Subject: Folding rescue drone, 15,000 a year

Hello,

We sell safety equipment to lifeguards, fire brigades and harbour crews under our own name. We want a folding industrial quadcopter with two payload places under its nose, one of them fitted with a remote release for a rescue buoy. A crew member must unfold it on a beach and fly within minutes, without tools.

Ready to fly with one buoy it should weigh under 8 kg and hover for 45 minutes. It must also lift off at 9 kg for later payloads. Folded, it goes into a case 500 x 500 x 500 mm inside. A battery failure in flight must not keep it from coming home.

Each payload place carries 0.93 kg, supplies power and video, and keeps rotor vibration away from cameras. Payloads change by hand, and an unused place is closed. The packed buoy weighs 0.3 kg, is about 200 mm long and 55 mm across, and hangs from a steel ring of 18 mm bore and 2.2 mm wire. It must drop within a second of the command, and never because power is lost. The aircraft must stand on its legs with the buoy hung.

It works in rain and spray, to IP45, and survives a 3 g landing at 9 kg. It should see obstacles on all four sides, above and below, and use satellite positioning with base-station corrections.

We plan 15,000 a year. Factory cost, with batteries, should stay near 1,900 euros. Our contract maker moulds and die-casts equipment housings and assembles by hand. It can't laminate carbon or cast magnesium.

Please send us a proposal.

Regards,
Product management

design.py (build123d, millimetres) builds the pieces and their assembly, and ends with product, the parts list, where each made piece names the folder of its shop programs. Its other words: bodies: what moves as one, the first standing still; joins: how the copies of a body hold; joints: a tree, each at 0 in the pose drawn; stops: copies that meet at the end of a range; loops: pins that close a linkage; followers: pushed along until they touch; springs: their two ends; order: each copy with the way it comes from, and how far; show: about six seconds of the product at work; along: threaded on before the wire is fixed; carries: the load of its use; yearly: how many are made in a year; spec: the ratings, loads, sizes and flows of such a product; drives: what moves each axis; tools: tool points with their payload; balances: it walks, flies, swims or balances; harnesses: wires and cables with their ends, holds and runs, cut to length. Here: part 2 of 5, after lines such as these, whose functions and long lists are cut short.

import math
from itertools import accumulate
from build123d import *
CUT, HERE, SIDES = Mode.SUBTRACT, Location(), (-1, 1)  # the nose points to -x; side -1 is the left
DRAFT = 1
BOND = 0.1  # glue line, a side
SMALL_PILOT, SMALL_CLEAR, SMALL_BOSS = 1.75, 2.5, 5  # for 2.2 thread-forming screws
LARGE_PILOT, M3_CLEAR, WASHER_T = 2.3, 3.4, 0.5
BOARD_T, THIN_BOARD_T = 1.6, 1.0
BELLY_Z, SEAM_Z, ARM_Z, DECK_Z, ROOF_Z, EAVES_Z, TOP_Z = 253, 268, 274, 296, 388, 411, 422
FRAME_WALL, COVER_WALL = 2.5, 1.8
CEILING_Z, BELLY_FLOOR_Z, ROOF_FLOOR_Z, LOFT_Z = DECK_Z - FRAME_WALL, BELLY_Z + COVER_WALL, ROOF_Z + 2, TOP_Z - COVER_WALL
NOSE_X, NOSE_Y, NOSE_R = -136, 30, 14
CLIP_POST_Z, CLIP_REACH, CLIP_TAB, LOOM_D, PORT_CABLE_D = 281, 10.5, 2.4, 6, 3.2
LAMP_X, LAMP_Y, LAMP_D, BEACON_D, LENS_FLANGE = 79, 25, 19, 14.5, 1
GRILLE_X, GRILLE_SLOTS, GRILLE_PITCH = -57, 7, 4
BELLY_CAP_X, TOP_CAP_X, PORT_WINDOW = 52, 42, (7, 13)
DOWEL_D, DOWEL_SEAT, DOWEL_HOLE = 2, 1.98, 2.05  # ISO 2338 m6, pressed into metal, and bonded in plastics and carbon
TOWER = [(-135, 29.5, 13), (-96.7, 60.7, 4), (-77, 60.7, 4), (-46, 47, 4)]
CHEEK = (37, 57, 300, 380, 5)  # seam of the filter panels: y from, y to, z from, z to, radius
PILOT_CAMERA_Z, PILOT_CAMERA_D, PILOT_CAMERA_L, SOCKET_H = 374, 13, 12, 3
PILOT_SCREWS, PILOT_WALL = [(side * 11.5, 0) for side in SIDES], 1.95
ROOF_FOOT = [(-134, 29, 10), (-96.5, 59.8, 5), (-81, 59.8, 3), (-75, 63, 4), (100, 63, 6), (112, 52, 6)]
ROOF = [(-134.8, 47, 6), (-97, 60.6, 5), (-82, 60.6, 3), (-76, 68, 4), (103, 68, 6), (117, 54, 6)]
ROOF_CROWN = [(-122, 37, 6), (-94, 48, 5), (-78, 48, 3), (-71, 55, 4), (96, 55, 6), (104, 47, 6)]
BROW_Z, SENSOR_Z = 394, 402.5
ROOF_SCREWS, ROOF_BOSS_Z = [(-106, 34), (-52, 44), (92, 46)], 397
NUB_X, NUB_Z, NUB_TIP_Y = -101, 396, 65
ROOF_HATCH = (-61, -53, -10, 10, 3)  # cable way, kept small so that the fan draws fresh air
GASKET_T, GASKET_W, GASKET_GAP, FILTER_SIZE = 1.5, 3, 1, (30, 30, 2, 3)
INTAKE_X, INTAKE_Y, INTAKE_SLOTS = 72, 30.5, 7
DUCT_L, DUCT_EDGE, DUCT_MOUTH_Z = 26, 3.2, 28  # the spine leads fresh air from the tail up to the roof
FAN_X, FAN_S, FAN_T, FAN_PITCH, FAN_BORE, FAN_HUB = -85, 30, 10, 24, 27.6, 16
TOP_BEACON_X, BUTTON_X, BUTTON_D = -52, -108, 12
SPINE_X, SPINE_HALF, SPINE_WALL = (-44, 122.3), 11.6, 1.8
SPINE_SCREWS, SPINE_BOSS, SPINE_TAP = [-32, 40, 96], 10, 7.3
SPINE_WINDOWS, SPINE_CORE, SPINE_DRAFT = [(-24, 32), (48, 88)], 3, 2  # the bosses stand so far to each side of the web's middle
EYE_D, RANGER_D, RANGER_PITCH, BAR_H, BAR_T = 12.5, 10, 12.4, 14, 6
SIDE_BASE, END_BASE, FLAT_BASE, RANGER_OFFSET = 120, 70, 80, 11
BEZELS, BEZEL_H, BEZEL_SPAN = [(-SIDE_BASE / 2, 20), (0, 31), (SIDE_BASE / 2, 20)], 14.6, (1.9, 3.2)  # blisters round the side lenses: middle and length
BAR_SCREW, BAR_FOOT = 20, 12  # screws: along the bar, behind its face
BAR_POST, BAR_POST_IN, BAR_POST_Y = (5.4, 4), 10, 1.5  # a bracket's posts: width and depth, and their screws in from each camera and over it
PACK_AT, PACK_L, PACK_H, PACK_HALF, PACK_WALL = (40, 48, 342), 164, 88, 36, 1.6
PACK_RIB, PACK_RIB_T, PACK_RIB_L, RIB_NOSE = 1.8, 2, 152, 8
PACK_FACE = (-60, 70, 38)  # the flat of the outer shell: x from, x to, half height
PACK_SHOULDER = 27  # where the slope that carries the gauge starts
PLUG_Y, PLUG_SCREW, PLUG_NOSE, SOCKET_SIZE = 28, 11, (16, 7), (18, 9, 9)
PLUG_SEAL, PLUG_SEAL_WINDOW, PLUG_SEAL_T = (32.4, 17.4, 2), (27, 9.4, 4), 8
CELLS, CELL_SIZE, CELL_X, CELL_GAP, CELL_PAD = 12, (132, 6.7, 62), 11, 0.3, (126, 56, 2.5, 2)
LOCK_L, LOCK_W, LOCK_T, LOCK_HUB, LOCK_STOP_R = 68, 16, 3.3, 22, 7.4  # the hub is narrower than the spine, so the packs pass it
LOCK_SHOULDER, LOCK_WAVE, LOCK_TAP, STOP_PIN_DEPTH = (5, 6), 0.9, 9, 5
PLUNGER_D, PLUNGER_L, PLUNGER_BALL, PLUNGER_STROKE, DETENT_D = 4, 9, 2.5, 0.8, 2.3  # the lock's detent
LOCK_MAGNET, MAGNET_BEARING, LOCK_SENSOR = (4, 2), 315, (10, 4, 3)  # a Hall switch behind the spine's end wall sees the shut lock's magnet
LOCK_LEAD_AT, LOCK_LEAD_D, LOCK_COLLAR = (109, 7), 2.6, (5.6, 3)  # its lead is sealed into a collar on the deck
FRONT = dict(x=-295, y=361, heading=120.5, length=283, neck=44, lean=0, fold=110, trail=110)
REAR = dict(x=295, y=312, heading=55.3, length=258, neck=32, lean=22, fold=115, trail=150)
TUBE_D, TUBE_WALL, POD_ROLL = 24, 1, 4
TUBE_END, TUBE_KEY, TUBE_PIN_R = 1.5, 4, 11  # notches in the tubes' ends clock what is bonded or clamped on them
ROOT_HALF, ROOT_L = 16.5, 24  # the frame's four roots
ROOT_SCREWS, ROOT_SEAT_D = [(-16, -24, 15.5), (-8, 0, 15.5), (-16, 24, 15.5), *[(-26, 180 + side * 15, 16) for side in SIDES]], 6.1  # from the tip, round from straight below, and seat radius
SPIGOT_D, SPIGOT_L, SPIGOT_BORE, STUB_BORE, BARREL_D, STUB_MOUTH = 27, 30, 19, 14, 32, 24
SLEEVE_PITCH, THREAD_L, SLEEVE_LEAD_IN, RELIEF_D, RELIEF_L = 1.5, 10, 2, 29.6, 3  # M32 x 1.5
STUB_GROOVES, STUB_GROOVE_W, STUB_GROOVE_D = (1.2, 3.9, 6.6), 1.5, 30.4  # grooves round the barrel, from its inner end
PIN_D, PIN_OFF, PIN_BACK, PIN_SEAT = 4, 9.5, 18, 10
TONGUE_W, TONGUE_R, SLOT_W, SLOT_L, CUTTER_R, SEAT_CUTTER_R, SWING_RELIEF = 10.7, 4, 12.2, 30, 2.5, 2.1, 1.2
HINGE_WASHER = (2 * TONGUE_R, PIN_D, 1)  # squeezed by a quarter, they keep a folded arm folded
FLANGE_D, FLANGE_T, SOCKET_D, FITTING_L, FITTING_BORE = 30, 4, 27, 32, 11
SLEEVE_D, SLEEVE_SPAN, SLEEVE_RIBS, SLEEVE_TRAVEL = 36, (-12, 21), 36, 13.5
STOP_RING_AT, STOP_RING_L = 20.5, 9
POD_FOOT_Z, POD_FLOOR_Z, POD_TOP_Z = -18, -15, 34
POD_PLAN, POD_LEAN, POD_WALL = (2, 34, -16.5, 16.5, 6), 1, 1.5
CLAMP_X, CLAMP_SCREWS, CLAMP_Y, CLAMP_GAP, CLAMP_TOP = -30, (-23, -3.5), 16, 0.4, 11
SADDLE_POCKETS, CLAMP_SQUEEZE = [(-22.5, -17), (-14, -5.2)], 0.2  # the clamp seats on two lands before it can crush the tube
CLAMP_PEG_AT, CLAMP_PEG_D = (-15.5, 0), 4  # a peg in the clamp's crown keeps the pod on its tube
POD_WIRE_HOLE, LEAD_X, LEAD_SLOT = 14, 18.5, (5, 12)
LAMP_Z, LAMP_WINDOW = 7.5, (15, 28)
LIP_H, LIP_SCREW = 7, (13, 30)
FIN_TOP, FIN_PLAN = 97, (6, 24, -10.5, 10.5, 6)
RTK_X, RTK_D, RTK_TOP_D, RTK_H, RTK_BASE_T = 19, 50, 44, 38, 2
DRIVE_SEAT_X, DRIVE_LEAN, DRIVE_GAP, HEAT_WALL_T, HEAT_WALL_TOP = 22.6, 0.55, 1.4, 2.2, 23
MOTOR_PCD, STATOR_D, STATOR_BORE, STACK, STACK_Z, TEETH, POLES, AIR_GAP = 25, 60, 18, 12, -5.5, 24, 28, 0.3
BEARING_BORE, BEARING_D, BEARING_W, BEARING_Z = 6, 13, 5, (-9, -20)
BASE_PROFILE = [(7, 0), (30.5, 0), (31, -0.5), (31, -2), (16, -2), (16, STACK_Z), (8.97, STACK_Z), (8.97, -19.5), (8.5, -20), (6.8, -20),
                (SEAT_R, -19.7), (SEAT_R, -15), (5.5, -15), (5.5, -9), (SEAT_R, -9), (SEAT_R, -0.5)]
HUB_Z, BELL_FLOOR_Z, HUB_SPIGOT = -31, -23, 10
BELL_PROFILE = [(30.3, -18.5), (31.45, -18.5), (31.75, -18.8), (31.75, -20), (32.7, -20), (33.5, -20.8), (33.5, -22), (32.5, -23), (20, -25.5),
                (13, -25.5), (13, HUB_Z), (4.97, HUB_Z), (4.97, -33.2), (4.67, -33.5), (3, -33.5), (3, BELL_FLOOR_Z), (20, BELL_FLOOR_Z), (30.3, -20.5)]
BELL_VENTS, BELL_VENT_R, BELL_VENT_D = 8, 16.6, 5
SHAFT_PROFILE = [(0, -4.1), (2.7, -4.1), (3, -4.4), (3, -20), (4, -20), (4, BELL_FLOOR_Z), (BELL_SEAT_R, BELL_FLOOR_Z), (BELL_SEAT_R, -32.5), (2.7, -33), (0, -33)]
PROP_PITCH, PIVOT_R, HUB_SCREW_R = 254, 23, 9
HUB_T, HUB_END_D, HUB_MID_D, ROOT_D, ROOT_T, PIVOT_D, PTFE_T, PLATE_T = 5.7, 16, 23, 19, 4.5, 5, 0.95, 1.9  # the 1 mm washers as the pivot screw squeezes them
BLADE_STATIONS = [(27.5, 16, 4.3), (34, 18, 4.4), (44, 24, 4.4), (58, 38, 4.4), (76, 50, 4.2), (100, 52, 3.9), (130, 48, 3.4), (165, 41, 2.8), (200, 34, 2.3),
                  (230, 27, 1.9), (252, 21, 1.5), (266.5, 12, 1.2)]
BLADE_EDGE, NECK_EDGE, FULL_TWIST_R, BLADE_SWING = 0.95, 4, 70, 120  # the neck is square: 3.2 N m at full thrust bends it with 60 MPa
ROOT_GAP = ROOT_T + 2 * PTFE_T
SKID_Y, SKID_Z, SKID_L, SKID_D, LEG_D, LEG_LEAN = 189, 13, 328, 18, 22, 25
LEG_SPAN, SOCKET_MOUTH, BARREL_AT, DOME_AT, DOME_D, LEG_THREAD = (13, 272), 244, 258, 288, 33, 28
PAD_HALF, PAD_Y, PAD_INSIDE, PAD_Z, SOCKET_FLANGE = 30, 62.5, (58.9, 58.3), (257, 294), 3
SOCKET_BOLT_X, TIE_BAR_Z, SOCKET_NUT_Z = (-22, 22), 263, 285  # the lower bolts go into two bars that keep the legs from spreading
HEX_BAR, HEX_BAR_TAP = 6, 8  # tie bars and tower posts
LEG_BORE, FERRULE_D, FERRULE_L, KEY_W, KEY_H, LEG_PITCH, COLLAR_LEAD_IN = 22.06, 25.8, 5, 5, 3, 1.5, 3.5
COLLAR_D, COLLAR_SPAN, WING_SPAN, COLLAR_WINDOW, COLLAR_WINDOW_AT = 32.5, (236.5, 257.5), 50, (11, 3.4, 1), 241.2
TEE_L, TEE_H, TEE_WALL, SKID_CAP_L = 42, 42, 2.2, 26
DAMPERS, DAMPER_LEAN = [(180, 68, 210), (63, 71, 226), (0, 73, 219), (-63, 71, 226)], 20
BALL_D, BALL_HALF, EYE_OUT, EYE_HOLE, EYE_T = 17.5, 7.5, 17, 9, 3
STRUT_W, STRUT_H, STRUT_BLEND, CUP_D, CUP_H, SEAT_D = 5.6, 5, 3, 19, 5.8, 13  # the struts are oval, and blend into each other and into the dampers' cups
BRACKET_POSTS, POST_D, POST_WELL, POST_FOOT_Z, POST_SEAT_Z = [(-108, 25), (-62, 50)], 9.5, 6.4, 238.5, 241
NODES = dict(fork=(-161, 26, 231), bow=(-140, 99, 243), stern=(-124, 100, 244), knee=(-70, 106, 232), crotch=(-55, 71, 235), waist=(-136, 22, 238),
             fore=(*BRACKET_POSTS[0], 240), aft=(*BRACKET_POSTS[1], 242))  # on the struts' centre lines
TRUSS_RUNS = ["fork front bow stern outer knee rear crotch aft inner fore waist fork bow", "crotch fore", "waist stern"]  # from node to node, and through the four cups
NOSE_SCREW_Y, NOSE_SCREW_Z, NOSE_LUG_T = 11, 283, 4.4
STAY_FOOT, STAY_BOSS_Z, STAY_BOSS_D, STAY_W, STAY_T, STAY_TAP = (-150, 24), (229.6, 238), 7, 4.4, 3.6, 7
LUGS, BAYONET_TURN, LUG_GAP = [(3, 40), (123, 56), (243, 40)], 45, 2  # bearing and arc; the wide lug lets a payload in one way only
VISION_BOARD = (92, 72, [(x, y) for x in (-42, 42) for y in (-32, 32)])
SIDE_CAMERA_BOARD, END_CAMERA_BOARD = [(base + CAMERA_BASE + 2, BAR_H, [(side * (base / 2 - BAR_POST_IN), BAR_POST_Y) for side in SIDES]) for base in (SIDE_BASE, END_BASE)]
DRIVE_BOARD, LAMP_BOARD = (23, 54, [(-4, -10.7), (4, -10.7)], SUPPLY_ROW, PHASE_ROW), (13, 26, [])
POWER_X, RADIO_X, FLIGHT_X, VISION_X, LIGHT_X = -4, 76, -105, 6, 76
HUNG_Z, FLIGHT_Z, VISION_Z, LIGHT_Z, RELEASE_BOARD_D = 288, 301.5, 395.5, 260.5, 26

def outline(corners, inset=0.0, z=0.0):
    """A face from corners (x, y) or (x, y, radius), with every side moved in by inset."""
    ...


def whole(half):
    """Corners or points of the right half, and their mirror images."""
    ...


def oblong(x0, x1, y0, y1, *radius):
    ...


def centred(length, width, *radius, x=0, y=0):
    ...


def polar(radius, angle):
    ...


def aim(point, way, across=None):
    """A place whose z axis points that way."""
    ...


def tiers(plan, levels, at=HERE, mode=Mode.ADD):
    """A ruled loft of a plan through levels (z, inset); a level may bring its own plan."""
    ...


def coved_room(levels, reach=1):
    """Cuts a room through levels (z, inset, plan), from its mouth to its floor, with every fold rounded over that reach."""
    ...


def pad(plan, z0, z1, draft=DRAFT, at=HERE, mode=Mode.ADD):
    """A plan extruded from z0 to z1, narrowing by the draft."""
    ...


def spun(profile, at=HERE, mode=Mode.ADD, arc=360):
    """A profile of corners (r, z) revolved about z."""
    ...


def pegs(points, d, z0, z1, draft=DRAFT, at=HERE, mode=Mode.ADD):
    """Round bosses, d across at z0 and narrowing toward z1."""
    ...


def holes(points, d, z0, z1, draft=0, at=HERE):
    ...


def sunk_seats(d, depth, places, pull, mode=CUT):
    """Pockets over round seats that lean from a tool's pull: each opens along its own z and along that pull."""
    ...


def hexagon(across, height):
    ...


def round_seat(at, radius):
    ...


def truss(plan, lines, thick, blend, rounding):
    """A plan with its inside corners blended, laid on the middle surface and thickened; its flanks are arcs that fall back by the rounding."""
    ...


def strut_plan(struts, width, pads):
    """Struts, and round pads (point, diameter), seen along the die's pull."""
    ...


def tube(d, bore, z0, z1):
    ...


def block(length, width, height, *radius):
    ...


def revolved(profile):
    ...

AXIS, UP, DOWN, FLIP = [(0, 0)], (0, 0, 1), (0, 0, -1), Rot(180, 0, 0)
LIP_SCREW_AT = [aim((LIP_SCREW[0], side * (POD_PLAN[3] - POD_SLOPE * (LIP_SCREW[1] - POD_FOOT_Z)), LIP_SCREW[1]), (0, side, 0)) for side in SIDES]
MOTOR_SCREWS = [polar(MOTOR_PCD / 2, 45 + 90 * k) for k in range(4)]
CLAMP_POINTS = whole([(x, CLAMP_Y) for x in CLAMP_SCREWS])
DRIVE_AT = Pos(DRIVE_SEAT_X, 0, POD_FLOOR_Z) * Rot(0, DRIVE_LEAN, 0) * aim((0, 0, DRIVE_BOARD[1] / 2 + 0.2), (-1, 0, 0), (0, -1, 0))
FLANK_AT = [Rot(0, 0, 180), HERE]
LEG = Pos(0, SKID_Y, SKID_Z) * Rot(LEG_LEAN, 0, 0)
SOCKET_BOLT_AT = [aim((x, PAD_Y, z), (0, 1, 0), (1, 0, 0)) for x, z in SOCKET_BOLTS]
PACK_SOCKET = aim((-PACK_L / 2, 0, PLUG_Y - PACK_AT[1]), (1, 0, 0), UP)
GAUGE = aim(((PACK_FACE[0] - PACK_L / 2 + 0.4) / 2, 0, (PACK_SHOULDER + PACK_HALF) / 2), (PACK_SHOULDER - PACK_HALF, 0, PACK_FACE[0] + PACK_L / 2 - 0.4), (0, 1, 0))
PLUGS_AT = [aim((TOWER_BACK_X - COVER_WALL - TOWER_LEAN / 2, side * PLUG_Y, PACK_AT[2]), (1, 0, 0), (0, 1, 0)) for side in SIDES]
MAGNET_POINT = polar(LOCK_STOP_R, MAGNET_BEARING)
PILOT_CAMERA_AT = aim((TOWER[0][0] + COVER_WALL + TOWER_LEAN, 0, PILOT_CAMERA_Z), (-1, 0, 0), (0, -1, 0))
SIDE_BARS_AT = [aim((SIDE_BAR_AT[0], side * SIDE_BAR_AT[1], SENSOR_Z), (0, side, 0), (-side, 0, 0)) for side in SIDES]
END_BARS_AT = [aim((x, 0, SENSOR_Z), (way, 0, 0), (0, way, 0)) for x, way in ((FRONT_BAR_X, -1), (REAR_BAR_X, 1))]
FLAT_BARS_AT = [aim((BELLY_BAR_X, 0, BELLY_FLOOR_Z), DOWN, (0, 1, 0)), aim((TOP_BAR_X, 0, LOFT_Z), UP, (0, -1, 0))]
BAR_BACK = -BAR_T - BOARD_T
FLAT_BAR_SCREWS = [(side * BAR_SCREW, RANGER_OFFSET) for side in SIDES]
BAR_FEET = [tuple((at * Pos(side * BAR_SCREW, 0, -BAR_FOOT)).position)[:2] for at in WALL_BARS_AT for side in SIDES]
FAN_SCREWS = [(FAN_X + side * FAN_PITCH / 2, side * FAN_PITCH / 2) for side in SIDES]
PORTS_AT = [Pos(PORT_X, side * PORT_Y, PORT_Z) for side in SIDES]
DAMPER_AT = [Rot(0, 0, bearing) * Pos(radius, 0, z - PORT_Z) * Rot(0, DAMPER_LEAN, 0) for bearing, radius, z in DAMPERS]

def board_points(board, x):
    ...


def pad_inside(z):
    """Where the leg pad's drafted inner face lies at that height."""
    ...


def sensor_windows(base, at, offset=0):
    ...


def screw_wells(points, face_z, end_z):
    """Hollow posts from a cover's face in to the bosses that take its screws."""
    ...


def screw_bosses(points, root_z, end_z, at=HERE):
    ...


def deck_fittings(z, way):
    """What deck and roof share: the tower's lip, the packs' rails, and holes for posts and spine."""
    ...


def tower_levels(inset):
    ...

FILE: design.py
def make_nose_tower():
    with BuildPart() as seams:
        for side in SIDES:
            panel = oblong(side * CHEEK[0], side * CHEEK[1], *CHEEK[2:])
            extrude(Plane.YZ * (outline(panel, z=NOSE_X) - outline(panel, 1, NOSE_X)), 40, dir=(1, 0, 0))
        tiers(whole(TOWER), tower_levels(0.5), mode=CUT)
    with BuildPart() as tower:
        tiers(whole(TOWER), tower_levels(0))
        tiers(whole(TOWER), tower_levels(COVER_WALL), mode=CUT)
        add(seams.part, mode=CUT)
        holes(AXIS, PILOT_CAMERA_D + 2 * BOND, -0.2, 4, at=PILOT_CAMERA_AT)
        holes(PILOT_SCREWS, SMALL_CLEAR, -0.2, 4, at=PILOT_CAMERA_AT)
        pad(centred(PLUG_NOSE[0] + 0.6, PLUG_NOSE[1] + 0.6, 1), -0.2, 3, 0, PLUGS_AT, CUT)
        holes([(side * PLUG_SCREW, 0) for side in SIDES], 2.8, -0.2, 3, at=PLUGS_AT)
    return tower.part


def roof_levels(wall):
    return [(ROOF_Z + wall * 2 / COVER_WALL, wall * 0.6, whole(ROOF_FOOT)), (BROW_Z + wall * 0.75, wall + 0.3, whole(ROOF)), (EAVES_Z - GASKET_GAP, wall, whole(ROOF))]


NUBS_AT = [aim((NUB_X, side * NUB_TIP_Y, NUB_Z), (0, side, 0)) for side in SIDES]


def make_roof_tray():
    with BuildPart() as tray:
        tiers(None, roof_levels(0))
        spun([(0, -7.5), (2, -7.5), (1.6, 0, 1), (0, 0)], NUBS_AT)
        for x, length in BEZELS:
            tiers(None, [(z, 0, centred(length - 5 * k, BEZEL_H, 7.2, x=x)) for k, z in enumerate(BEZEL_SPAN)], SIDE_BARS_AT)
        coved_room(roof_levels(COVER_WALL)[::-1])
        deck_fittings(ROOF_Z, -1)
        sensor_windows(SIDE_BASE, SIDE_BARS_AT)
        sensor_windows(END_BASE, END_BARS_AT)
        screw_bosses(whole(ROOF_SCREWS), ROOF_FLOOR_Z, ROOF_BOSS_Z)
        screw_bosses(board_points(VISION_BOARD, VISION_X) + BAR_FEET, ROOF_FLOOR_Z, VISION_Z)
        pegs(FAN_SCREWS, 5.8, ROOF_Z, ROOF_Z - 6)
        holes(FAN_SCREWS, LARGE_PILOT, ROOF_FLOOR_Z, ROOF_Z - 6)
        holes([(FAN_X, 0)], FAN_BORE - 1, ROOF_Z, ROOF_FLOOR_Z)
        pad(oblong(*ROOF_HATCH), ROOF_Z, ROOF_FLOOR_Z, 0, mode=CUT)
        pad(centred(2, 22), ROOF_Z, ROOF_FLOOR_Z, 0, [Pos(INTAKE_X + (k - INTAKE_SLOTS // 2) * GRILLE_PITCH, side * INTAKE_Y) for k in range(INTAKE_SLOTS) for side in SIDES], CUT)
        pad(oblong(-DUCT_L / 2, DUCT_L / 2, DUCT_EDGE, SPINE_HALF, 1), ROOF_Z, ROOF_FLOOR_Z, 0, [Pos(INTAKE_X, 0) * flank for flank in FLANK_AT], CUT)
    return tray.part


def make_roof_gasket():  # closed-cell, self-adhesive; the top cover squeezes it by a third
    with BuildPart() as gasket:
        extrude(outline(whole(ROOF)) - outline(whole(ROOF), GASKET_W), GASKET_T, dir=UP)
    return gasket.part


def make_air_filter():  # open-cell
    return block(*FILTER_SIZE)


def top_levels(wall):
    return [(EAVES_Z, wall, whole(ROOF)), (EAVES_Z + 1.5 - wall * 0.4, wall + 0.2, whole(ROOF)), (TOP_Z - wall, wall * 0.3, whole(ROOF_CROWN))]


def make_top_cover():
    with BuildPart() as cover:
        tiers(None, top_levels(0))
        tiers(None, top_levels(COVER_WALL), mode=CUT)
        screw_wells(whole(ROOF_SCREWS), TOP_Z, ROOF_BOSS_Z)
        screw_bosses(FLAT_BAR_SCREWS, 0, -BAR_T, FLAT_BARS_AT[1])
        sensor_windows(FLAT_BASE, FLAT_BARS_AT[1], RANGER_OFFSET)
        holes([(TOP_BEACON_X, 0)], BEACON_D + 2 * BOND, LOFT_Z, TOP_Z)
        holes([(BUTTON_X, 0)], BUTTON_D + 2 * BOND, LOFT_Z, TOP_Z)
        pad(centred(*PORT_WINDOW, 2, x=TOP_CAP_X), LOFT_Z, TOP_Z, 0, mode=CUT)
    return cover.part


def make_spine():  # its z lies across the aircraft, its y points up
    half = (ROOF_Z - DECK_Z) / 2
    inner, (x0, x1) = half - SPINE_WALL, (SPINE_X[0] + SPINE_WALL, SPINE_X[1] - SPINE_WALL)
    notches = [corner for x in SPINE_SCREWS for corner in ((x - 3, inner, 1.5), (x - 3, half - SPINE_BOSS, 2), (x + 3, half - SPINE_BOSS, 2), (x + 3, inner, 1.5))]
    pocket = whole([(x0, inner, 2), *notches, (x1, inner, 2), (x1, 11.5, 1.5), (SPINE_X[1] - LOCK_TAP - 3.5, 11.5, 2)])
    with BuildPart() as spine:
        extrude(Plane.XZ * outline([(SPINE_X[0], 0), *whole([(SPINE_X[0] + 0.2, SPINE_HALF), (SPINE_X[1], SPINE_HALF)])]), half, both=True)
        for side in SIDES:
            pad(oblong(x0, x1, -inner, inner, 2), side * SPINE_CORE, side * SPINE_HALF, -SPINE_DRAFT, mode=CUT)
            pad(pocket, side * SPINE_CORE, side * SPINE_WALL / 2, 3, mode=CUT)
        for a, b in SPINE_WINDOWS:
            tiers(oblong(a, b, -30, 30, 8), [(-1, -0.1), (0, 0), (1, -0.1)], mode=CUT)
        for side in SIDES:  # air comes in over and under the lock, and leaves through the upper flange
            for plan in (centred(DUCT_L, 6, x=INTAKE_X, y=half), *[centred(6, DUCT_L, x=SPINE_X[1], y=end * DUCT_MOUTH_Z) for end in SIDES]):
                pad(plan, side * DUCT_EDGE, side * SPINE_HALF, -SPINE_DRAFT, mode=CUT)
        pad(centred(LOCK_COLLAR[0] + 2, 6, x=LOCK_LEAD_AT[0], y=-half), -DUCT_EDGE, -SPINE_HALF, -SPINE_DRAFT, mode=CUT)  # room for the deck's collar
        holes([(x, 0) for x in SPINE_SCREWS], 3, half, half - SPINE_TAP, at=[Rot(side * 90, 0, 0) for side in SIDES])
        end = aim((SPINE_X[1], 0, 0), (1, 0, 0), (0, 1, 0))
        holes(AXIS, 4, 0, -LOCK_TAP, at=end)
        holes([(LOCK_STOP_R, 0)], DOWEL_SEAT, 0, -STOP_PIN_DEPTH, at=end)
        holes([(-LOCK_STOP_R, 0)], PLUNGER_D, 0, -PLUNGER_L - 1, at=end)
    return spine.part


TOWER_POST_L, TIE_BAR_L = ROOF_Z - DECK_Z, round(2 * pad_inside(TIE_BAR_Z + HEX_BAR / 2), 1)


def hex_bar(length):
    with BuildPart() as bar:
        hexagon(HEX_BAR, length)
        holes(AXIS, 3, 0, HEX_BAR_TAP, at=[HERE, Pos(0, 0, length) * FLIP])
    return bar.part


def make_tower_post():
    return hex_bar(TOWER_POST_L)


def make_tie_bar():
    return hex_bar(TIE_BAR_L)


def make_battery_lock():
    with BuildPart() as lock:
        pad(centred(LOCK_L, LOCK_W, 6), 0, LOCK_T)
        pad(centred(LOCK_L - 6, 3, 1.2), LOCK_T, 10)
        pegs(AXIS, LOCK_HUB, 0, 10)
        holes(AXIS, LOCK_HUB - 4.5, 10, LOCK_T, DRAFT)
        pegs(AXIS, 11.6, LOCK_T, LOCK_SHOULDER[1] - LOCK_WAVE)
        holes(AXIS, LOCK_SHOULDER[0] + 0.25, 0, LOCK_SHOULDER[1])
        with BuildSketch():
            SlotArc(Edge.make_circle(LOCK_STOP_R, start_angle=0, end_angle=90), DOWEL_D + 0.3)
        extrude(amount=LOCK_T, mode=CUT)
        holes([polar(LOCK_STOP_R, angle) for angle in (180, 270)], DETENT_D, 0, 1.5)  # the ball clicks in, open and shut
        holes([MAGNET_POINT], LOCK_MAGNET[0] + BOND, 0, LOCK_MAGNET[1] + BOND)
    return lock.part


SINK_BASE, SINK_FIN, VISION_SINK, RADIO_SINK = 2.5, 1.2, (40, 14, 9), (16, 8, 5)  # side, height, fins


def sink_section(side, height, fins):
    pitch = (side - SINK_FIN) / (fins - 1)
    return [(side / 2, 0), (-side / 2, 0)] + [(k * pitch - side / 2 + u, z) for k in range(fins) for u, z in ((0, SINK_BASE), (0, height), (SINK_FIN, height), (SINK_FIN, SINK_BASE))][1:-1]


def finned_sink(size):
    with BuildPart() as sink:
        extrude(Plane.YZ * outline(sink_section(*size)), size[0] / 2, both=True)
    return sink.part


def make_heat_sink():
    return finned_sink(VISION_SINK)


def make_radio_heat_sink():
    return finned_sink(RADIO_SINK)


SHELF = aim((0, -BAR_H / 2, BAR_BACK), (0, 1, 0), (1, 0, 0))  # a camera bracket stands behind its board; its y points away from the wall
SHELF_HOLES = [(side * BAR_SCREW, BAR_FOOT + BAR_BACK) for side in SIDES]


def post_screws(board):
    return [aim((x, 0, y + BAR_H / 2), (0, -1, 0)) for x, y in board[2]]


def camera_bracket(board):  # a stiff shelf keeps the two cameras parallel
    (width, depth), reach, top = BAR_POST, board[2][1][0], BAR_H / 2 + BAR_POST_Y + 2.7
    with BuildPart() as bracket:
        tiers(None, [(z, 0, oblong(lean - reach - 3.2, reach + 3.2 - lean, 0, BAR_FOOT + BAR_BACK + 3 - lean)) for z, lean in ((0, 0), (BOARD_T, 0.1))])
        tiers(None, [(z, 0, oblong(lean - width / 2, width / 2 - lean, 0, depth - lean)) for z, lean in ((BOARD_T, 0), (top, 0.35))], [Pos(side * reach, 0) for side in SIDES])
        holes(SHELF_HOLES, SMALL_CLEAR + 0.2, 0, BOARD_T, -3)
        holes(AXIS, 2, 0, -depth, at=post_screws(board))
    return bracket.part


def make_side_camera_bracket():
    return camera_bracket(SIDE_CAMERA_BOARD)


def make_end_camera_bracket():
    return camera_bracket(END_CAMERA_BOARD)


def make_beacon_dome():
    r = BEACON_D / 2
    with BuildPart() as dome:
        spun([(r - 1.4, -LENS_FLANGE), (r + 1.2, -LENS_FLANGE), (r + 1.2, 0), (r, 0), (r - 0.2, 9.5, 6.5), (0, 9.5), (0, 8.1), (r - 1.6, 8.1, 5.1)])
    return dome.part


def make_lamp_lens():
    r = LAMP_D / 2
    with BuildPart() as lens:
        spun([(0, -LENS_FLANGE), (r + 1, -LENS_FLANGE), (r + 1, 0), (r, 0), (r, COVER_WALL), (r - 1.2, COVER_WALL), (4.5, 0.4), (3, COVER_WALL, 2), (0, COVER_WALL)])
    return lens.part


def make_port_cap():
    with BuildPart() as cap:
        pad(centred(PORT_WINDOW[0] + 6, PORT_WINDOW[1] + 5, 3), 0, 1)
        tiers(centred(*PORT_WINDOW, 2), [(0, -0.04), (-COVER_WALL, -0.04), (-2.2, -0.5), (-3.2, 0.4)])
    return cap.part


def pack_levels(wall):
    """The outer shell: upright to the shoulder, then the gauge's slope in front and chamfers elsewhere."""
    x0, x1, half = PACK_FACE
    nose = -PACK_L / 2 + (x0 + PACK_L / 2 - 0.4) / 3
    return [(0, wall, PACK_PLAN), (PACK_SHOULDER - wall * 0.65, wall + 0.4, PACK_PLAN), (PACK_SHOULDER + 3 - wall * 0.65, wall + 0.45, oblong(nose, PACK_L / 2, -PACK_H / 2, PACK_H / 2, 4)),
            (PACK_HALF - wall, wall * 0.25, oblong(x0, x1, -half, half, 3))]


def inner_pack_levels(wall):
    return [(0, wall), (2 - PACK_HALF + wall * 0.4, wall + 0.5), (wall - PACK_HALF, wall * 0.4 + 2.5)]


PACK_PLAN = centred(PACK_L, PACK_H, 4)
GAUGE_TAIL = (GAUGE.position.X + 3, 0)


def pack_rib(way):
    """One shell's half of the ribs that run in the rails; their noses taper."""
    plan = lambda nose: oblong(nose - PACK_RIB_L / 2, PACK_RIB_L / 2, -PACK_H / 2 - PACK_RIB, PACK_H / 2 + PACK_RIB, 1)
    tiers(None, [(0, 0, plan(0)), (way * 0.8, 0, plan(0.1)), (way * PACK_RIB_T, 0, plan(RIB_NOSE))])


def make_pack_outer_shell():
    with BuildPart() as shell:
        tiers(PACK_PLAN, pack_levels(0))
        pack_rib(1)
        coved_room(pack_levels(PACK_WALL))
        pad(centred(4, 8.5, 0.6), PACK_SHOULDER, PACK_HALF, 0, Pos(*GAUGE_TAIL), CUT)  # way for the gauge's plug
    return shell.part


def make_pack_inner_shell():
    corner = PACK_PLAN[0][2]
    with BuildPart() as shell:
        tiers(PACK_PLAN, inner_pack_levels(0))
        pack_rib(-1)
        tiers(PACK_PLAN, inner_pack_levels(PACK_WALL), mode=CUT)
        # tabs in the corners, clear of the cells, locate the outer shell for welding
        tabs = [Pos(end * (PACK_L / 2 - corner), side * (PACK_H / 2 - corner)) * Rot(0, 0, side * (90 - 45 * end)) * Pos(corner - PACK_WALL, 0) for end in SIDES for side in SIDES]
        tiers(None, [(PACK_WALL - PACK_HALF - 0.2, 0, oblong(-2, 0, -1, 1)), (0, 0, oblong(-1.6, 0.5, -0.7, 0.7))], tabs)
        pad(oblong(-1.6, -0.2, -0.7, 0.7), 0, 2, 3, tabs)
        pad(centred(SOCKET_SIZE[0] + 2 * BOND, SOCKET_SIZE[1] + 2 * BOND, 1), 0, 3, 0, PACK_SOCKET, CUT)
    return shell.part


def make_cell_pad():  # soft foam on the end cells; with the gaps between cells it lets the stack swell
    return block(*CELL_PAD)


def make_plug_seal():  # closed-cell, squeezed by a third; it keeps rain off the blades and the pack against its lock
    with BuildPart() as seal:
        extrude(outline(centred(*PLUG_SEAL)) - outline(centred(*PLUG_SEAL_WINDOW)), PLUG_SEAL_T, dir=UP)
    return seal.part


def stub_profile(arm):
    r, end = BARREL_D / 2, -arm["neck"] - SPIGOT_L
    return [(STUB_MOUTH / 2, 0), (r - 1, 0), (r, -1), (r, -THREAD_L), (RELIEF_D / 2, -THREAD_L), (RELIEF_D / 2, -THREAD_L - RELIEF_L), (r, -THREAD_L - RELIEF_L),
            (r, -arm["neck"]), (SPIGOT_D / 2, -arm["neck"]), (SPIGOT_D / 2, end + 0.5), (SPIGOT_D / 2 - 0.5, end), (SPIGOT_BORE / 2 + 1, end), (SPIGOT_BORE / 2, end + 1),
            (SPIGOT_BORE / 2, -arm["neck"] - 2), (STUB_BORE / 2, 1 - arm["neck"]), (STUB_BORE / 2, -THREAD_L - 2), (STUB_MOUTH / 2, -THREAD_L + 1)]


def key_holes(arm):
    """The root screws' holes for a left arm and for a right one."""
    return [Pos(0, 0, x - arm["neck"]) * Rot(0, 0, side * (90 + arm["lean"]) + angle) * aim((SPIGOT_D / 2, 0, 0), (1, 0, 0)) for side in SIDES for x, angle, _ in ROOT_SCREWS]


FROM_FOLD_SIDE = aim((0, 0, 0), (1, 0, 0), UP)
PIN_AT = aim((PIN_OFF, 0, -PIN_BACK), (0, 1, 0), (1, 0, 0))

STUB_POCKETS = [(oblong(-SLOT_L, 6, -SLOT_W / 2, SLOT_W / 2, CUTTER_R), 2),  # plan and floor: the tongue's slot,
                (oblong(-SWING_RELIEF, 6, -19, 19, CUTTER_R), PIN_OFF - 0.5),  # room for the flange's swing,
                *[(centred(10.6, 12, SEAT_CUTTER_R, x=-PIN_BACK, y=side * (PIN_SEAT + 6)), PIN_OFF - 4.5) for side in SIDES]]  # seats for the pin's head and clip


def hinge_stub(arm):
    with BuildPart() as stub:
        spun(stub_profile(arm))
        spun(oblong(STUB_GROOVE_D / 2, BARREL_D, 0, STUB_GROOVE_W), [Pos(0, 0, z - arm["neck"]) for z in STUB_GROOVES], CUT)
        for plan, floor in STUB_POCKETS:
            pad(plan, floor, BARREL_D, 0, FROM_FOLD_SIDE, CUT)
        holes(AXIS, PIN_D, -BARREL_D / 2, BARREL_D / 2, at=PIN_AT)
        holes(AXIS, 3, 0, -5, at=key_holes(arm))
    return stub.part


def make_front_hinge_stub():
    return hinge_stub(FRONT)


def make_rear_hinge_stub():
    return hinge_stub(REAR)


FITTING_PROFILE = [(FITTING_BORE / 2, 0), (FLANGE_D / 2, 0), (FLANGE_D / 2, FLANGE_T), (SOCKET_D / 2, FLANGE_T), (SOCKET_D / 2, FITTING_L - 0.4), (SOCKET_D / 2 - 0.4, FITTING_L),
                   (TUBE_D / 2 + 0.5, FITTING_L), (TUBE_D / 2 + BOND, FITTING_L - 0.4), (TUBE_D / 2 + BOND, FLANGE_T), (FITTING_BORE / 2 + 2, FLANGE_T), (FITTING_BORE / 2, FLANGE_T - 2)]
TONGUE_PLAN = [(PIN_OFF - TONGUE_R, 0), (PIN_OFF - TONGUE_R, -PIN_BACK - TONGUE_R, TONGUE_R), (PIN_OFF + TONGUE_R, -PIN_BACK - TONGUE_R, TONGUE_R), (PIN_OFF + TONGUE_R, 0)]


def make_hinge_fitting():
    with BuildPart() as fitting:
        spun(FITTING_PROFILE)
        extrude(Plane.XZ * outline(TONGUE_PLAN), TONGUE_W / 2, both=True)
        holes(AXIS, PIN_D, -TONGUE_W, TONGUE_W, at=PIN_AT)
        holes([(-TUBE_PIN_R, 0)], DOWEL_SEAT, 0, FLANGE_T)
    return fitting.part


def make_hinge_washer():
    return tube(*HINGE_WASHER[:2], 0, HINGE_WASHER[2])


PIN_SHANK, PIN_HEAD, PIN_L, CLIP_GROOVE, CLIP_AT, CLIP_T = 3.95, (6.4, 1.5), 22, 3.2, 20.1, 0.6  # groove to DIN 6799


def make_hinge_pin():
    r, head, groove = PIN_SHANK / 2, PIN_HEAD[0] / 2, CLIP_GROOVE / 2
    with BuildPart() as pin:
        spun([(0, PIN_HEAD[1]), (head, PIN_HEAD[1]), (head, 0), (r, 0), (r, -CLIP_AT), (groove, -CLIP_AT), (groove, -CLIP_AT - CLIP_T - 0.05), (r, -CLIP_AT - CLIP_T - 0.05),
              (r, 0.3 - PIN_L), (r - 0.3, -PIN_L), (0, -PIN_L)])
    return pin.part


def make_lock_sleeve():
    (z0, z1), r, shoulder = SLEEVE_SPAN, SLEEVE_D / 2, STOP_RING_AT - SLEEVE_TRAVEL
    with BuildPart() as sleeve:
        spun([(BARREL_D / 2 + 0.5, z0), (r + 0.4, z0), (r - 0.1, z1, 1), (BARREL_D / 2, z1), (BARREL_D / 2 - 0.2, shoulder), (SOCKET_D / 2 + 0.25, shoulder), (SOCKET_D / 2 + 0.25, FLANGE_T),
              (FLANGE_D / 2 + 0.15, FLANGE_T), (FLANGE_D / 2 + 0.2, 1), (BARREL_D / 2, 1), (BARREL_D / 2, z0 + SLEEVE_LEAD_IN)])
        pad(centred(2, 1.8, 0.75, x=r + 0.1), z0, z1 - 4, 0.6, [Rot(0, 0, 360 / SLEEVE_RIBS * k) for k in range(SLEEVE_RIBS)])
    return sleeve.part


def make_stop_ring():
    r = SOCKET_D / 2 + BOND / 2
    with BuildPart() as ring:
        spun([(r + 0.1, 0), (r + 2, 0), (r + 1.8, STOP_RING_L, 1), (r, STOP_RING_L)])
    return ring.part


# A plug on each side of the open hinge grips the loom, and keeps rain out of pod and hull. Each is knife-slit to go round the loom
TUBE_PLUG_X, TUBE_PLUG_D, LOOM_GRIP, STUB_PLUG_X, STUB_PLUG_D = -5, 23, 4, 1.5 - ROOT_L, SPIGOT_BORE + 1
POD_MOUTH_X = TUBE_END + 0.8


def make_tube_plug():  # its flange fills the gap at the tube's end, and its nose lines the pod's hole
    r, nose, flange = TUBE_PLUG_D / 2, POD_WIRE_HOLE / 2 + 0.2, POD_MOUTH_X + 0.3
    return revolved([(LOOM_D / 2, TUBE_PLUG_X), (r - 1, TUBE_PLUG_X), (r, TUBE_PLUG_X + 1), (r, TUBE_END), (TUBE_D / 2, TUBE_END), (TUBE_D / 2, flange), (nose, flange),
                     (nose, 5), (nose - 0.6, 5.6), (nose - 1.4, 5.6), (nose - 2, 1), (LOOM_D / 2, TUBE_PLUG_X + LOOM_GRIP)])


def make_stub_plug():
    return tube(STUB_PLUG_D, LOOM_D, 0, LOOM_GRIP)


def pod_levels():
    return [(POD_FLOOR_Z, 2 * POD_LEAN + POD_WALL), (POD_TOP_Z, POD_LEAN + POD_WALL)]


ALONG_ARM = aim((0, 0, 0), (1, 0, 0), (0, 1, 0))


def make_motor_pod():
    with BuildPart() as pod:
        tiers(oblong(*POD_PLAN), [(POD_FOOT_Z, 0), (POD_TOP_Z, POD_LEAN)])
        pad(oblong(CLAMP_X, 6, -14.4, 14.4, 2), POD_FOOT_Z, 0)
        pegs(CLAMP_POINTS, 7, POD_FOOT_Z, 0)
        tiers(oblong(*POD_PLAN), pod_levels(), mode=CUT)
        for x0, x1 in SADDLE_POCKETS:
            pad(oblong(x0, x1, -12.6, 12.6, 2), 0, POD_FLOOR_Z, 2, mode=CUT)
        holes(AXIS, TUBE_D, CLAMP_X - 1, POD_MOUTH_X, at=ALONG_ARM)
        pad(oblong(TUBE_END - TUBE_KEY, POD_MOUTH_X + 1, -TUBE_KEY / 2, TUBE_KEY / 2), -TUBE_D / 2 - 0.1, TUBE_WALL - TUBE_D / 2 - 0.1)  # key: it sets the rotor's roll
        for side in SIDES:
            pad(oblong(CLAMP_SCREWS[0] + 4, CLAMP_SCREWS[1] - 4, side * 12.7, side * 14), 0, CLAMP_GAP - CLAMP_SQUEEZE)
        holes(AXIS, POD_WIRE_HOLE, 0, 7, at=ALONG_ARM)
        holes(MOTOR_SCREWS, M3_CLEAR, POD_FOOT_Z, POD_FLOOR_Z)
        holes(CLAMP_POINTS, 3, 0, -7)
        pad(centred(*LEAD_SLOT, 1.8, x=LEAD_X), POD_FLOOR_Z, POD_FOOT_Z, 3, mode=CUT)
        # the drive board is screwed to a cross wall, which takes its transistors' heat through a pad
        wall = DRIVE_SEAT_X + DRIVE_GAP
        pad(oblong(wall, wall + HEAT_WALL_T, -14.8, 14.8), POD_FLOOR_Z, HEAT_WALL_TOP, DRIVE_LEAN)
        pad(oblong(DRIVE_SEAT_X, wall + 1, -6.6, 6.6), POD_FLOOR_Z, 4.2, DRIVE_LEAN)
        sill = LAMP_Z - LAMP_WINDOW[1] / 2 - 0.5  # the lamp's chamber has a raised floor, cored from below
        pad(oblong(wall + 1, POD_PLAN[1] - 2, -14.2, 14.2, 3), POD_FLOOR_Z, sill, 0)
        pad(oblong(wall + 1, wall + 4, -14.2, 14.2), POD_FLOOR_Z, sill, 0)
        pad(oblong(wall + HEAT_WALL_T, POD_PLAN[1] - 3.2, -11.5, 11.5, 2), POD_FOOT_Z, sill - 2, 3, mode=CUT)
        holes(DRIVE_BOARD[2], 2, 0, -DRIVE_GAP - HEAT_WALL_T, at=DRIVE_AT)
        holes(AXIS, SMALL_CLEAR, 1, -2, at=LIP_SCREW_AT)
        pad(centred(*LAMP_WINDOW, 2, y=LAMP_Z), POD_PLAN[1] - 4, POD_PLAN[1], 0, ALONG_ARM, CUT)
    return pod.part


def make_pod_clamp():
    with BuildPart() as clamp:
        pegs(AXIS, TUBE_D + 4.4, CLAMP_X, TUBE_END, 0, ALONG_ARM)
        pad(oblong(CLAMP_X, TUBE_END, -14, 14), CLAMP_GAP, TUBE_D, 2, mode=Mode.INTERSECT)
        for x, y in CLAMP_POINTS:
            pad(centred(6.8, 9, 3.2, x=x, y=y - math.copysign(1, y)), CLAMP_GAP, CLAMP_TOP, 2)
        holes(AXIS, TUBE_D, CLAMP_X - 1, 2, at=ALONG_ARM)
        pegs([CLAMP_PEG_AT], CLAMP_PEG_D, TUBE_D / 2 + 0.2, TUBE_D / 2 - TUBE_WALL, 2)
        holes(CLAMP_POINTS, M3_CLEAR, CLAMP_GAP, CLAMP_TOP, -1)
    return clamp.part


LIP_OUT, LIP_IN = POD_LEAN + POD_WALL + 0.1, POD_LEAN + POD_WALL + 1.8


def pod_lip():
    tiers(oblong(*POD_PLAN), [(POD_TOP_Z - LIP_H, LIP_OUT + 0.2), (POD_TOP_Z, LIP_OUT)])


def lip_ribs(top, mode=Mode.ADD):  # they take the two screws
    return pad(centred(4.4, 3.6), POD_TOP_Z - LIP_H, top, -0.55, [Pos(LIP_SCREW[0], side * 11) for side in SIDES], mode)


def fin_room(more=0):
    return [(POD_TOP_Z - LIP_H, LIP_IN - more), (POD_TOP_Z + 2, LIP_IN + 0.15 - more), (FIN_TOP - 1.8 + more, 1.6 - more, oblong(*FIN_PLAN))]


def make_antenna_housing():
    with BuildPart() as room:
        tiers(oblong(*POD_PLAN), fin_room())
        lip_ribs(FIN_TOP, mode=CUT)
    with BuildPart() as housing:
        tiers(oblong(*POD_PLAN), [(POD_TOP_Z, POD_LEAN), (FIN_TOP - 2, 0, oblong(*FIN_PLAN)), (FIN_TOP - 0.6, 0.6, oblong(*FIN_PLAN)), (FIN_TOP, 2, oblong(*FIN_PLAN))])
        pod_lip()
        add(room.part, mode=CUT)
        holes(AXIS, SMALL_PILOT, 0, -7, at=LIP_SCREW_AT)
    return housing.part


RTK_SEAT_Z, LINK_POST_X = POD_TOP_Z + RTK_BASE_T, 1.5


def make_rtk_base():
    with BuildPart() as base:
        r = RTK_D / 2
        spun([(0, POD_TOP_Z), (r, POD_TOP_Z), (r, RTK_SEAT_Z), (r - 1.7, RTK_SEAT_Z), (r - 1.9, RTK_SEAT_Z + 2), (r - 3.1, RTK_SEAT_Z + 2), (r - 3.2, RTK_SEAT_Z), (0, RTK_SEAT_Z)], Pos(RTK_X, 0))
        pod_lip()
        tiers(oblong(*POD_PLAN), [(POD_TOP_Z - LIP_H, LIP_IN), (RTK_SEAT_Z, LIP_IN + 0.2)], mode=CUT)
        lip_ribs(RTK_SEAT_Z)
        pad(oblong(LINK_POST_X - 1.6, LINK_POST_X, -4, 4), RTK_SEAT_Z, RTK_SEAT_Z + 9)  # carries the link antenna, under the satellite antenna's ground plane
        holes(AXIS, SMALL_PILOT, 0, -7, at=LIP_SCREW_AT)
    return base.part


def rtk_cap_profile(wall):
    return [(0, 0), (RTK_D / 2 - wall, 0), (RTK_TOP_D / 2 - wall, RTK_H - wall, 4 - wall), (0, RTK_H - wall)]


def make_rtk_cap():
    with BuildPart() as cap:
        spun(rtk_cap_profile(0))
        spun(rtk_cap_profile(1.6), mode=CUT)
    return cap.part


def make_pod_lens():
    w, h = LAMP_WINDOW
    with BuildPart() as lens:
        tiers(centred(w + 3, h + 3, 3), [(0, 0), (1.4, 0.1), (2.2, 1)])
        pad(centred(w - 0.3, h - 0.4, 2), 0, -1.5)
        pad(centred(w - 3, h - 3, 1), -1.5, 0.8, mode=CUT)
    return lens.part


LEAD_HOLES, LEAD_HOLE_D = [(LEAD_X, 0)], 4.9
HUB_SCREWS, PIVOTS = [(side * HUB_SCREW_R, 0) for side in SIDES], [(side * PIVOT_R, 0) for side in SIDES]
BELL_VENT_POINTS = [polar(BELL_VENT_R, 360 / BELL_VENTS * (k + 0.5)) for k in range(BELL_VENTS)]


def make_motor_base():
    with BuildPart() as base:
        spun(BASE_PROFILE)
        holes(MOTOR_SCREWS, 3, 0, STACK_Z)
        holes(LEAD_HOLES, LEAD_HOLE_D, 0, STACK_Z)
    return base.part


def make_motor_bell():
    with BuildPart() as bell:
        spun(BELL_PROFILE)
        holes(HUB_SCREWS, 3, HUB_Z, BELL_FLOOR_Z)
        holes(BELL_VENT_POINTS, BELL_VENT_D, HUB_Z, BELL_FLOOR_Z)
    return bell.part


SHAFT_TAP = 7


def make_motor_shaft():
    with BuildPart() as shaft:
        spun(SHAFT_PROFILE)
        holes(AXIS, 3, SHAFT_PROFILE[0][1], SHAFT_PROFILE[0][1] - SHAFT_TAP)
    return shaft.part


SPACER = (8, BEARING_BORE + 0.1, BEARING_Z[0] - BEARING_Z[1] - BEARING_W)  # outside, bore, length; it keeps the shaft screw's pull off the balls


def make_bearing_spacer():
    return tube(*SPACER[:2], 0, SPACER[2])


HUB_REACH, PLATE_PIVOT_HOLE = PIVOT_R + HUB_END_D / 2, PIVOT_D + 0.1
HUB_PLAN = whole([(-HUB_REACH, HUB_END_D / 2 - 1, 7), (-6, HUB_MID_D / 2, 20), (6, HUB_MID_D / 2, 20), (HUB_REACH, HUB_END_D / 2 - 1, 7)])
HUB_SPACER = whole([(-HUB_SCREW_R - 3.3, 2, 3), (-3, 7, 6), (3, 7, 6), (HUB_SCREW_R + 3.3, 2, 3)])  # narrowed toward its ends for the blades' swing


def make_propeller_hub():
    with BuildPart() as hub:
        pad(HUB_PLAN, 0, -HUB_T, 2)
        pad(HUB_SPACER, -HUB_T, -HUB_T - ROOT_GAP, 2)
        holes(AXIS, HUB_SPIGOT, 0, -HUB_T - ROOT_GAP)
        holes(HUB_SCREWS, M3_CLEAR, 0, -HUB_T - ROOT_GAP, -0.8)
        holes(PIVOTS, PIVOT_D, 0, -HUB_T)
    return hub.part


def make_clamp_plate():
    with BuildPart() as plate:
        extrude(outline(HUB_PLAN), PLATE_T, dir=UP)
        holes(HUB_SCREWS, M3_CLEAR, 0, PLATE_T)
        holes(PIVOTS, PLATE_PIVOT_HOLE, 0, PLATE_T)
    return plate.part


def blade_line(station, hand, skin, shares=(0, 0.12, 0.35, 0.65, 1)):
    """Points across the blade from the leading edge: on its upper skin (1), camber line (0) or lower skin (-1)."""
    radius, chord, thick = station
    grown = min(max((radius - BLADE_STATIONS[1][0]) / (FULL_TWIST_R - BLADE_STATIONS[1][0]), 0), 1)
    twist = grown * math.atan(PROP_PITCH / (2 * math.pi * max(radius, FULL_TWIST_R)))
    lead, edge, points = 0.5 - 0.17 * grown, NECK_EDGE + (BLADE_EDGE - NECK_EDGE) * grown, []
    for share in shares:
        fullness = math.sin(math.pi * min(max(share, 0), 1) ** 0.7)
        rise = (lead - share) * chord * math.sin(twist) + 0.035 * grown * chord * (fullness - 1)
        points.append(Vector(radius - PIVOT_R, hand * (lead - share) * chord * math.cos(twist), rise + skin * (edge + (thick - edge) * fullness) / 2))
    return points


def blade(hand):
    """hand 1 lifts when it turns anticlockwise, seen from above."""
    sections = []
    for station in BLADE_STATIONS:
        upper, lower = blade_line(station, hand, 1), blade_line(station, hand, -1)
        sections.append(Face(Wire([Edge.make_spline(upper), Edge.make_line(upper[-1], lower[-1]), Edge.make_spline(lower[::-1]), Edge.make_line(lower[0], upper[0])])))
    with BuildPart() as part:
        loft(sections)
        spun([(0, -ROOT_T / 2), (ROOT_D / 2 - 0.1, -ROOT_T / 2), (ROOT_D / 2, 0), (ROOT_D / 2 - 0.1, ROOT_T / 2), (0, ROOT_T / 2)], Rot(0, 0, 180))
        holes(AXIS, PIVOT_D + 0.2, -ROOT_T, ROOT_T)
    return part.part


def make_blade_ccw():
    return blade(1)


def make_blade_cw():
    return blade(-1)


SOCKET_FLOOR, SOCKET_CORE = LEG_SPAN[1] + 0.5, LEG_D - 1  # the ferrule seats on the mouth before the tube bottoms
SOCKET_BORE = [(LEG_BORE / 2 + 0.4, SOCKET_MOUTH), (LEG_BORE / 2, SOCKET_MOUTH + 0.4), (LEG_BORE / 2, SOCKET_FLOOR)]
SOCKET_POCKET_AT, SOCKET_POCKET = aim((0, 0, DOME_AT), (0, 1, 0), (0, 0, 1)), [(0, -14), (13, -14), (12.4, 12.8, 11.5), (0, 12.8)]


def leg_socket_casting():
    r = DOME_D / 2
    with BuildPart() as socket:
        spun([(0, SOCKET_MOUTH), (LEG_THREAD / 2 - 0.8, SOCKET_MOUTH), (LEG_THREAD / 2, SOCKET_MOUTH + 0.8), (LEG_THREAD / 2, BARREL_AT), (r, BARREL_AT + 0.6),
              (r, DOME_AT + r, r - 1), (0, DOME_AT + r)], LEG * Rot(0, 0, -90))
        split(bisect_by=Plane.XZ.offset(-PAD_Y), keep=Keep.BOTTOM)
        ends = oblong(PAD_Y, PAD_Y + SOCKET_FLANGE - 0.15, PAD_Z[0] + 0.6, PAD_Z[1] - 0.6)
        tiers(ends, [(-PAD_HALF + 1, 0), (0, 0, oblong(PAD_Y, PAD_Y + SOCKET_FLANGE + 0.4, *PAD_Z)), (PAD_HALF - 1, 0)], Plane.YZ.location)
        holes(AXIS, SOCKET_CORE, SOCKET_FLOOR, SOCKET_MOUTH, -0.6, LEG)
        holes(AXIS, LEG_D - 2 * TUBE_WALL, SOCKET_FLOOR, SOCKET_FLOOR + 0.7, 30, LEG)
        pad(centred(DOME_D, KEY_W + 0.3), SOCKET_MOUTH, SOCKET_MOUTH + KEY_H, 0, LEG, CUT)
        spun(SOCKET_POCKET, LEG * SOCKET_POCKET_AT, CUT)  # cored from behind
    return socket.part


def make_leg_socket():
    casting = leg_socket_casting()
    with BuildPart() as socket:
        add(casting)
        spun([(0, SOCKET_MOUTH), *SOCKET_BORE, (0, SOCKET_FLOOR)], LEG, CUT)
        holes(AXIS, M3_CLEAR, 0, 5, at=SOCKET_BOLT_AT)
    return socket.part


FERRULE_PIN_AT = aim((0, 0, -FERRULE_L / 2), (1, 0, 0), UP)  # a cross pin sets the ferrule's height and heading while its glue cures


def ferrule_moulding():
    with BuildPart() as ferrule:
        pegs(AXIS, FERRULE_D, -FERRULE_L, KEY_H - 0.2, 0.6)
        for side in SIDES:
            pad(centred(DOME_D, 14, y=side * (KEY_W / 2 + 7)), 0, KEY_H, 0, mode=CUT)
        holes(AXIS, LEG_D + BOND, KEY_H, -FERRULE_L, -0.6)
    return ferrule.part


def make_leg_ferrule():
    moulding = ferrule_moulding()
    with BuildPart() as ferrule:
        add(moulding)
        holes(AXIS, DOWEL_HOLE, -FERRULE_D, FERRULE_D, at=FERRULE_PIN_AT)
    return ferrule.part


COLLAR_WINDOWS_AT = [aim((0, 0, COLLAR_WINDOW_AT), (0, side, 0), (1, 0, 0)) for side in SIDES]


def make_leg_collar():
    (z0, z1), r, seat = COLLAR_SPAN, COLLAR_D / 2, SOCKET_MOUTH - FERRULE_L
    with BuildPart() as collar:
        spun([(0, z0), (r + 0.3, z0), (r, z1, 0.8), (0, z1)])
        tiers(centred(WING_SPAN, 5, 2), [(z0, 0), (z0 + 13, 0.25), (z0 + 15, 1.4)])
        spun([(0, z0), (LEG_D / 2 + 0.3, z0), (LEG_D / 2 + 0.3, seat), (FERRULE_D / 2 + 0.1, seat), (FERRULE_D / 2 + 0.15, SOCKET_MOUTH - 0.5), (LEG_THREAD / 2, SOCKET_MOUTH - 0.5),
              (LEG_THREAD / 2, z1 - COLLAR_LEAD_IN), (LEG_THREAD / 2 + 0.5, z1), (0, z1)], mode=CUT)
        pad(centred(*COLLAR_WINDOW), LEG_D / 2, COLLAR_D, -DRAFT, COLLAR_WINDOWS_AT, CUT)
    return collar.part


SKID_ENDS = [aim((0, 0, 0), (side, 0, 0), UP) for side in SIDES]


def make_skid_tee():
    neck, skid_axis = LEG_D / 2 + TEE_WALL, aim((0, 0, 0), (1, 0, 0), DOWN)
    with BuildPart() as saddle:  # cored out under the leg
        pegs(AXIS, LEG_D - 1.6, LEG_SPAN[0], 6.5)
        holes(AXIS, SKID_D + 3.6, -TEE_L, TEE_L, at=skid_axis)
    with BuildPart() as tee:
        for z, along, across in ((2, 16.5, 10.6), (11, 13.9, 12.4), (20, neck + 0.1, neck - 0.1), (31, neck, neck), (TEE_H, neck - 0.2, neck - 0.2)):
            with BuildSketch(Plane.XY.offset(z)):
                Ellipse(along, across)
        loft()
        pegs(AXIS, SKID_D + 2 * TEE_WALL, -TEE_L / 2, TEE_L / 2, 0, skid_axis)
        fillet(tee.edges(Select.NEW), 2)
        add(saddle.part, mode=CUT)
        holes(AXIS, SKID_D + BOND, 0, TEE_L / 2, -0.55, SKID_ENDS)
        holes(AXIS, LEG_D + BOND, LEG_SPAN[0], TEE_H, -0.55)
        pad(oblong(LEG_D / 2 - 0.7, LEG_D / 2 + 0.5, -TUBE_KEY / 2, TUBE_KEY / 2), LEG_SPAN[0], LEG_SPAN[0] + TUBE_KEY - 0.5, at=FLANK_AT)  # keys for the leg
        holes(AXIS, DOWEL_HOLE, 0, LEG_SPAN[0])  # a pin here centres the skid
    return tee.part


def make_skid_cap():
    r = SKID_Z
    ribs = [corner for z in (-13, -7.5) for corner in ((r, z, 0.5), (r - 1.2, z + 0.4), (r - 1.2, z + 1.6), (r, z + 2, 0.5))]
    with BuildPart() as cap:
        spun([(0, -3), (SKID_D / 2 - 0.2, -3), (SKID_D / 2 - 0.2, -SKID_CAP_L), (r - 2.2, -SKID_CAP_L), (r, -17, 4), *ribs, (r, 0, 3), (0, 0)])
    return cap.part


UPPER_EYES = [PORTS_AT[1] * at * Pos(0, 0, BALL_HALF) for at in DAMPER_AT]
LOWER_EYES = [at * Pos(0, 0, -BALL_HALF - EYE_T) for at in DAMPER_AT]


def damper_seats(eyes):
    """Both faces of each eye are sunk to the thickness that a damper's groove takes."""
    sunk_seats(SEAT_D, 4, [at * Pos(0, 0, EYE_T) for at in eyes], UP)
    sunk_seats(SEAT_D, 2, [at * FLIP for at in eyes], DOWN)


def bracket_lines():
    """The centre lines of the struts in the bracket's right half, and its cups' middle planes."""
    seats = [round_seat(at * Pos(0, 0, STRUT_H / 2 - 0.6), CUP_D / 2) for at in UPPER_EYES]
    nodes = {**NODES, **{name: seat[0] for name, seat in zip(("front", "outer", "rear", "inner"), seats)}}
    x, _, z = NODES["fork"]
    return [((x, -STRUT_W, z), NODES["fork"]), *[(nodes[a], nodes[b]) for run in TRUSS_RUNS for a, b in zip(run.split(), run.split()[1:])]], seats


def bracket_half():
    struts, seats = bracket_lines()
    pads = [(seat[0], CUP_D) for seat in seats] + [(point, POST_D + 2) for point in BRACKET_POSTS] + [(STAY_FOOT, STAY_BOSS_D + 2.4)]
    web = truss(strut_plan(struts, STRUT_W, pads), (struts, seats), STRUT_H, STRUT_BLEND, 1.6)
    rise = Pos(0, 0, (CUP_H - STRUT_H / 2) / math.cos(math.radians(DAMPER_LEAN)))
    (z0, z1), boss, post = STAY_BOSS_Z, STAY_BOSS_D / 2 + 0.4, POST_D / 2
    rims = [at * Pos(0, 0, STRUT_H / 2) for at in UPPER_EYES]
    cups = [Solid.make_loft([at * Wire.make_circle(CUP_D / 2 - 0.6), rise * at * Wire.make_circle(CUP_D / 2 - 0.85)], ruled=True) for at in rims]
    posts = spun([(0, POST_FOOT_Z), (post - 0.15, POST_FOOT_Z), (post, POST_SEAT_Z), (post - 0.45, BELLY_Z), (0, BELLY_Z)], [Pos(*point) for point in BRACKET_POSTS], Mode.PRIVATE)
    foot = spun([(0, z0), (boss - 0.2, z0), (boss, (z0 + z1) / 2), (boss - 0.2, z1), (0, z1)], Pos(*STAY_FOOT), Mode.PRIVATE)
    with BuildPart() as half:
        add([web, *cups, *posts, *foot])
        damper_seats(UPPER_EYES)
        holes(BRACKET_POSTS, POST_WELL, POST_SEAT_Z, POST_FOOT_Z - 4, -3)
    return half.part


def both_halves(half):
    right = half.split(Plane.XZ, Keep.BOTTOM)
    with BuildPart() as bracket:
        add(right.fuse(right.mirror(Plane.XZ), glue=True))
    return bracket.part


def make_payload_bracket():
    casting = bracket_half()
    with BuildPart() as half:
        add(casting)
        holes(AXIS, EYE_HOLE, -1, EYE_T + 1, at=UPPER_EYES)
        holes([*BRACKET_POSTS, STAY_FOOT], M3_CLEAR, STAY_BOSS_Z[0], BELLY_Z)
    return both_halves(half.part)


STAY_AT = aim((NOSE_X - 0.05, 0, NOSE_SCREW_Z), (-1, 0, 0), (0, -1, 0))  # its y points up
STAY_LUGS = [(side * NOSE_SCREW_Y, 0) for side in SIDES]
STAY_FEET = [aim((side * STAY_FOOT[1], STAY_BOSS_Z[1] - NOSE_SCREW_Z, STAY_AT.position.X - STAY_FOOT[0]), (0, -1, 0)) for side in SIDES]


def stay_lines():
    lugs, ankles = [Pos(*point, NOSE_LUG_T / 2) for point in STAY_LUGS], [Pos((at * Pos(0, 0, -STAY_TAP - 1)).position) for at in STAY_FEET]
    struts = [(tuple(a.position), tuple(b.position)) for a, b in (lugs, *zip(lugs, ankles))]
    return struts, [round_seat(at, STAY_BOSS_D / 2 + 1) for at in lugs + [Pos(at.position + Vector(0, 3, 0)) for at in STAY_FEET]]


def stay_casting():
    lines, boss = stay_lines(), STAY_BOSS_D / 2
    web = truss(strut_plan(lines[0], STAY_W, [(point, STAY_BOSS_D + 2.4) for point in STAY_LUGS]), lines, STAY_T, STRUT_BLEND, 1)
    with BuildPart() as stay:
        add(web)
        spun([(0, 0), (boss - 0.15, 0), (boss, NOSE_LUG_T / 2), (boss - 0.15, NOSE_LUG_T), (0, NOSE_LUG_T)], [Pos(*point) for point in STAY_LUGS])
        spun([(0, 0), (boss - 0.2, 0), (boss - 0.2, -STAY_TAP - 4, boss - 0.7), (0, -STAY_TAP - 4)], STAY_FEET)
    return stay.part


def make_nose_stay():  # it hangs the bracket's front from the nose
    casting = stay_casting()
    with BuildPart() as stay:
        add(casting)
        holes(STAY_LUGS, M3_CLEAR, 0, NOSE_LUG_T)
        holes(AXIS, 3, 0, -STAY_TAP, at=STAY_FEET)
    return stay.part


LUG_SPANS = [(bearing - arc / 2, bearing + arc / 2) for bearing, arc in LUGS]
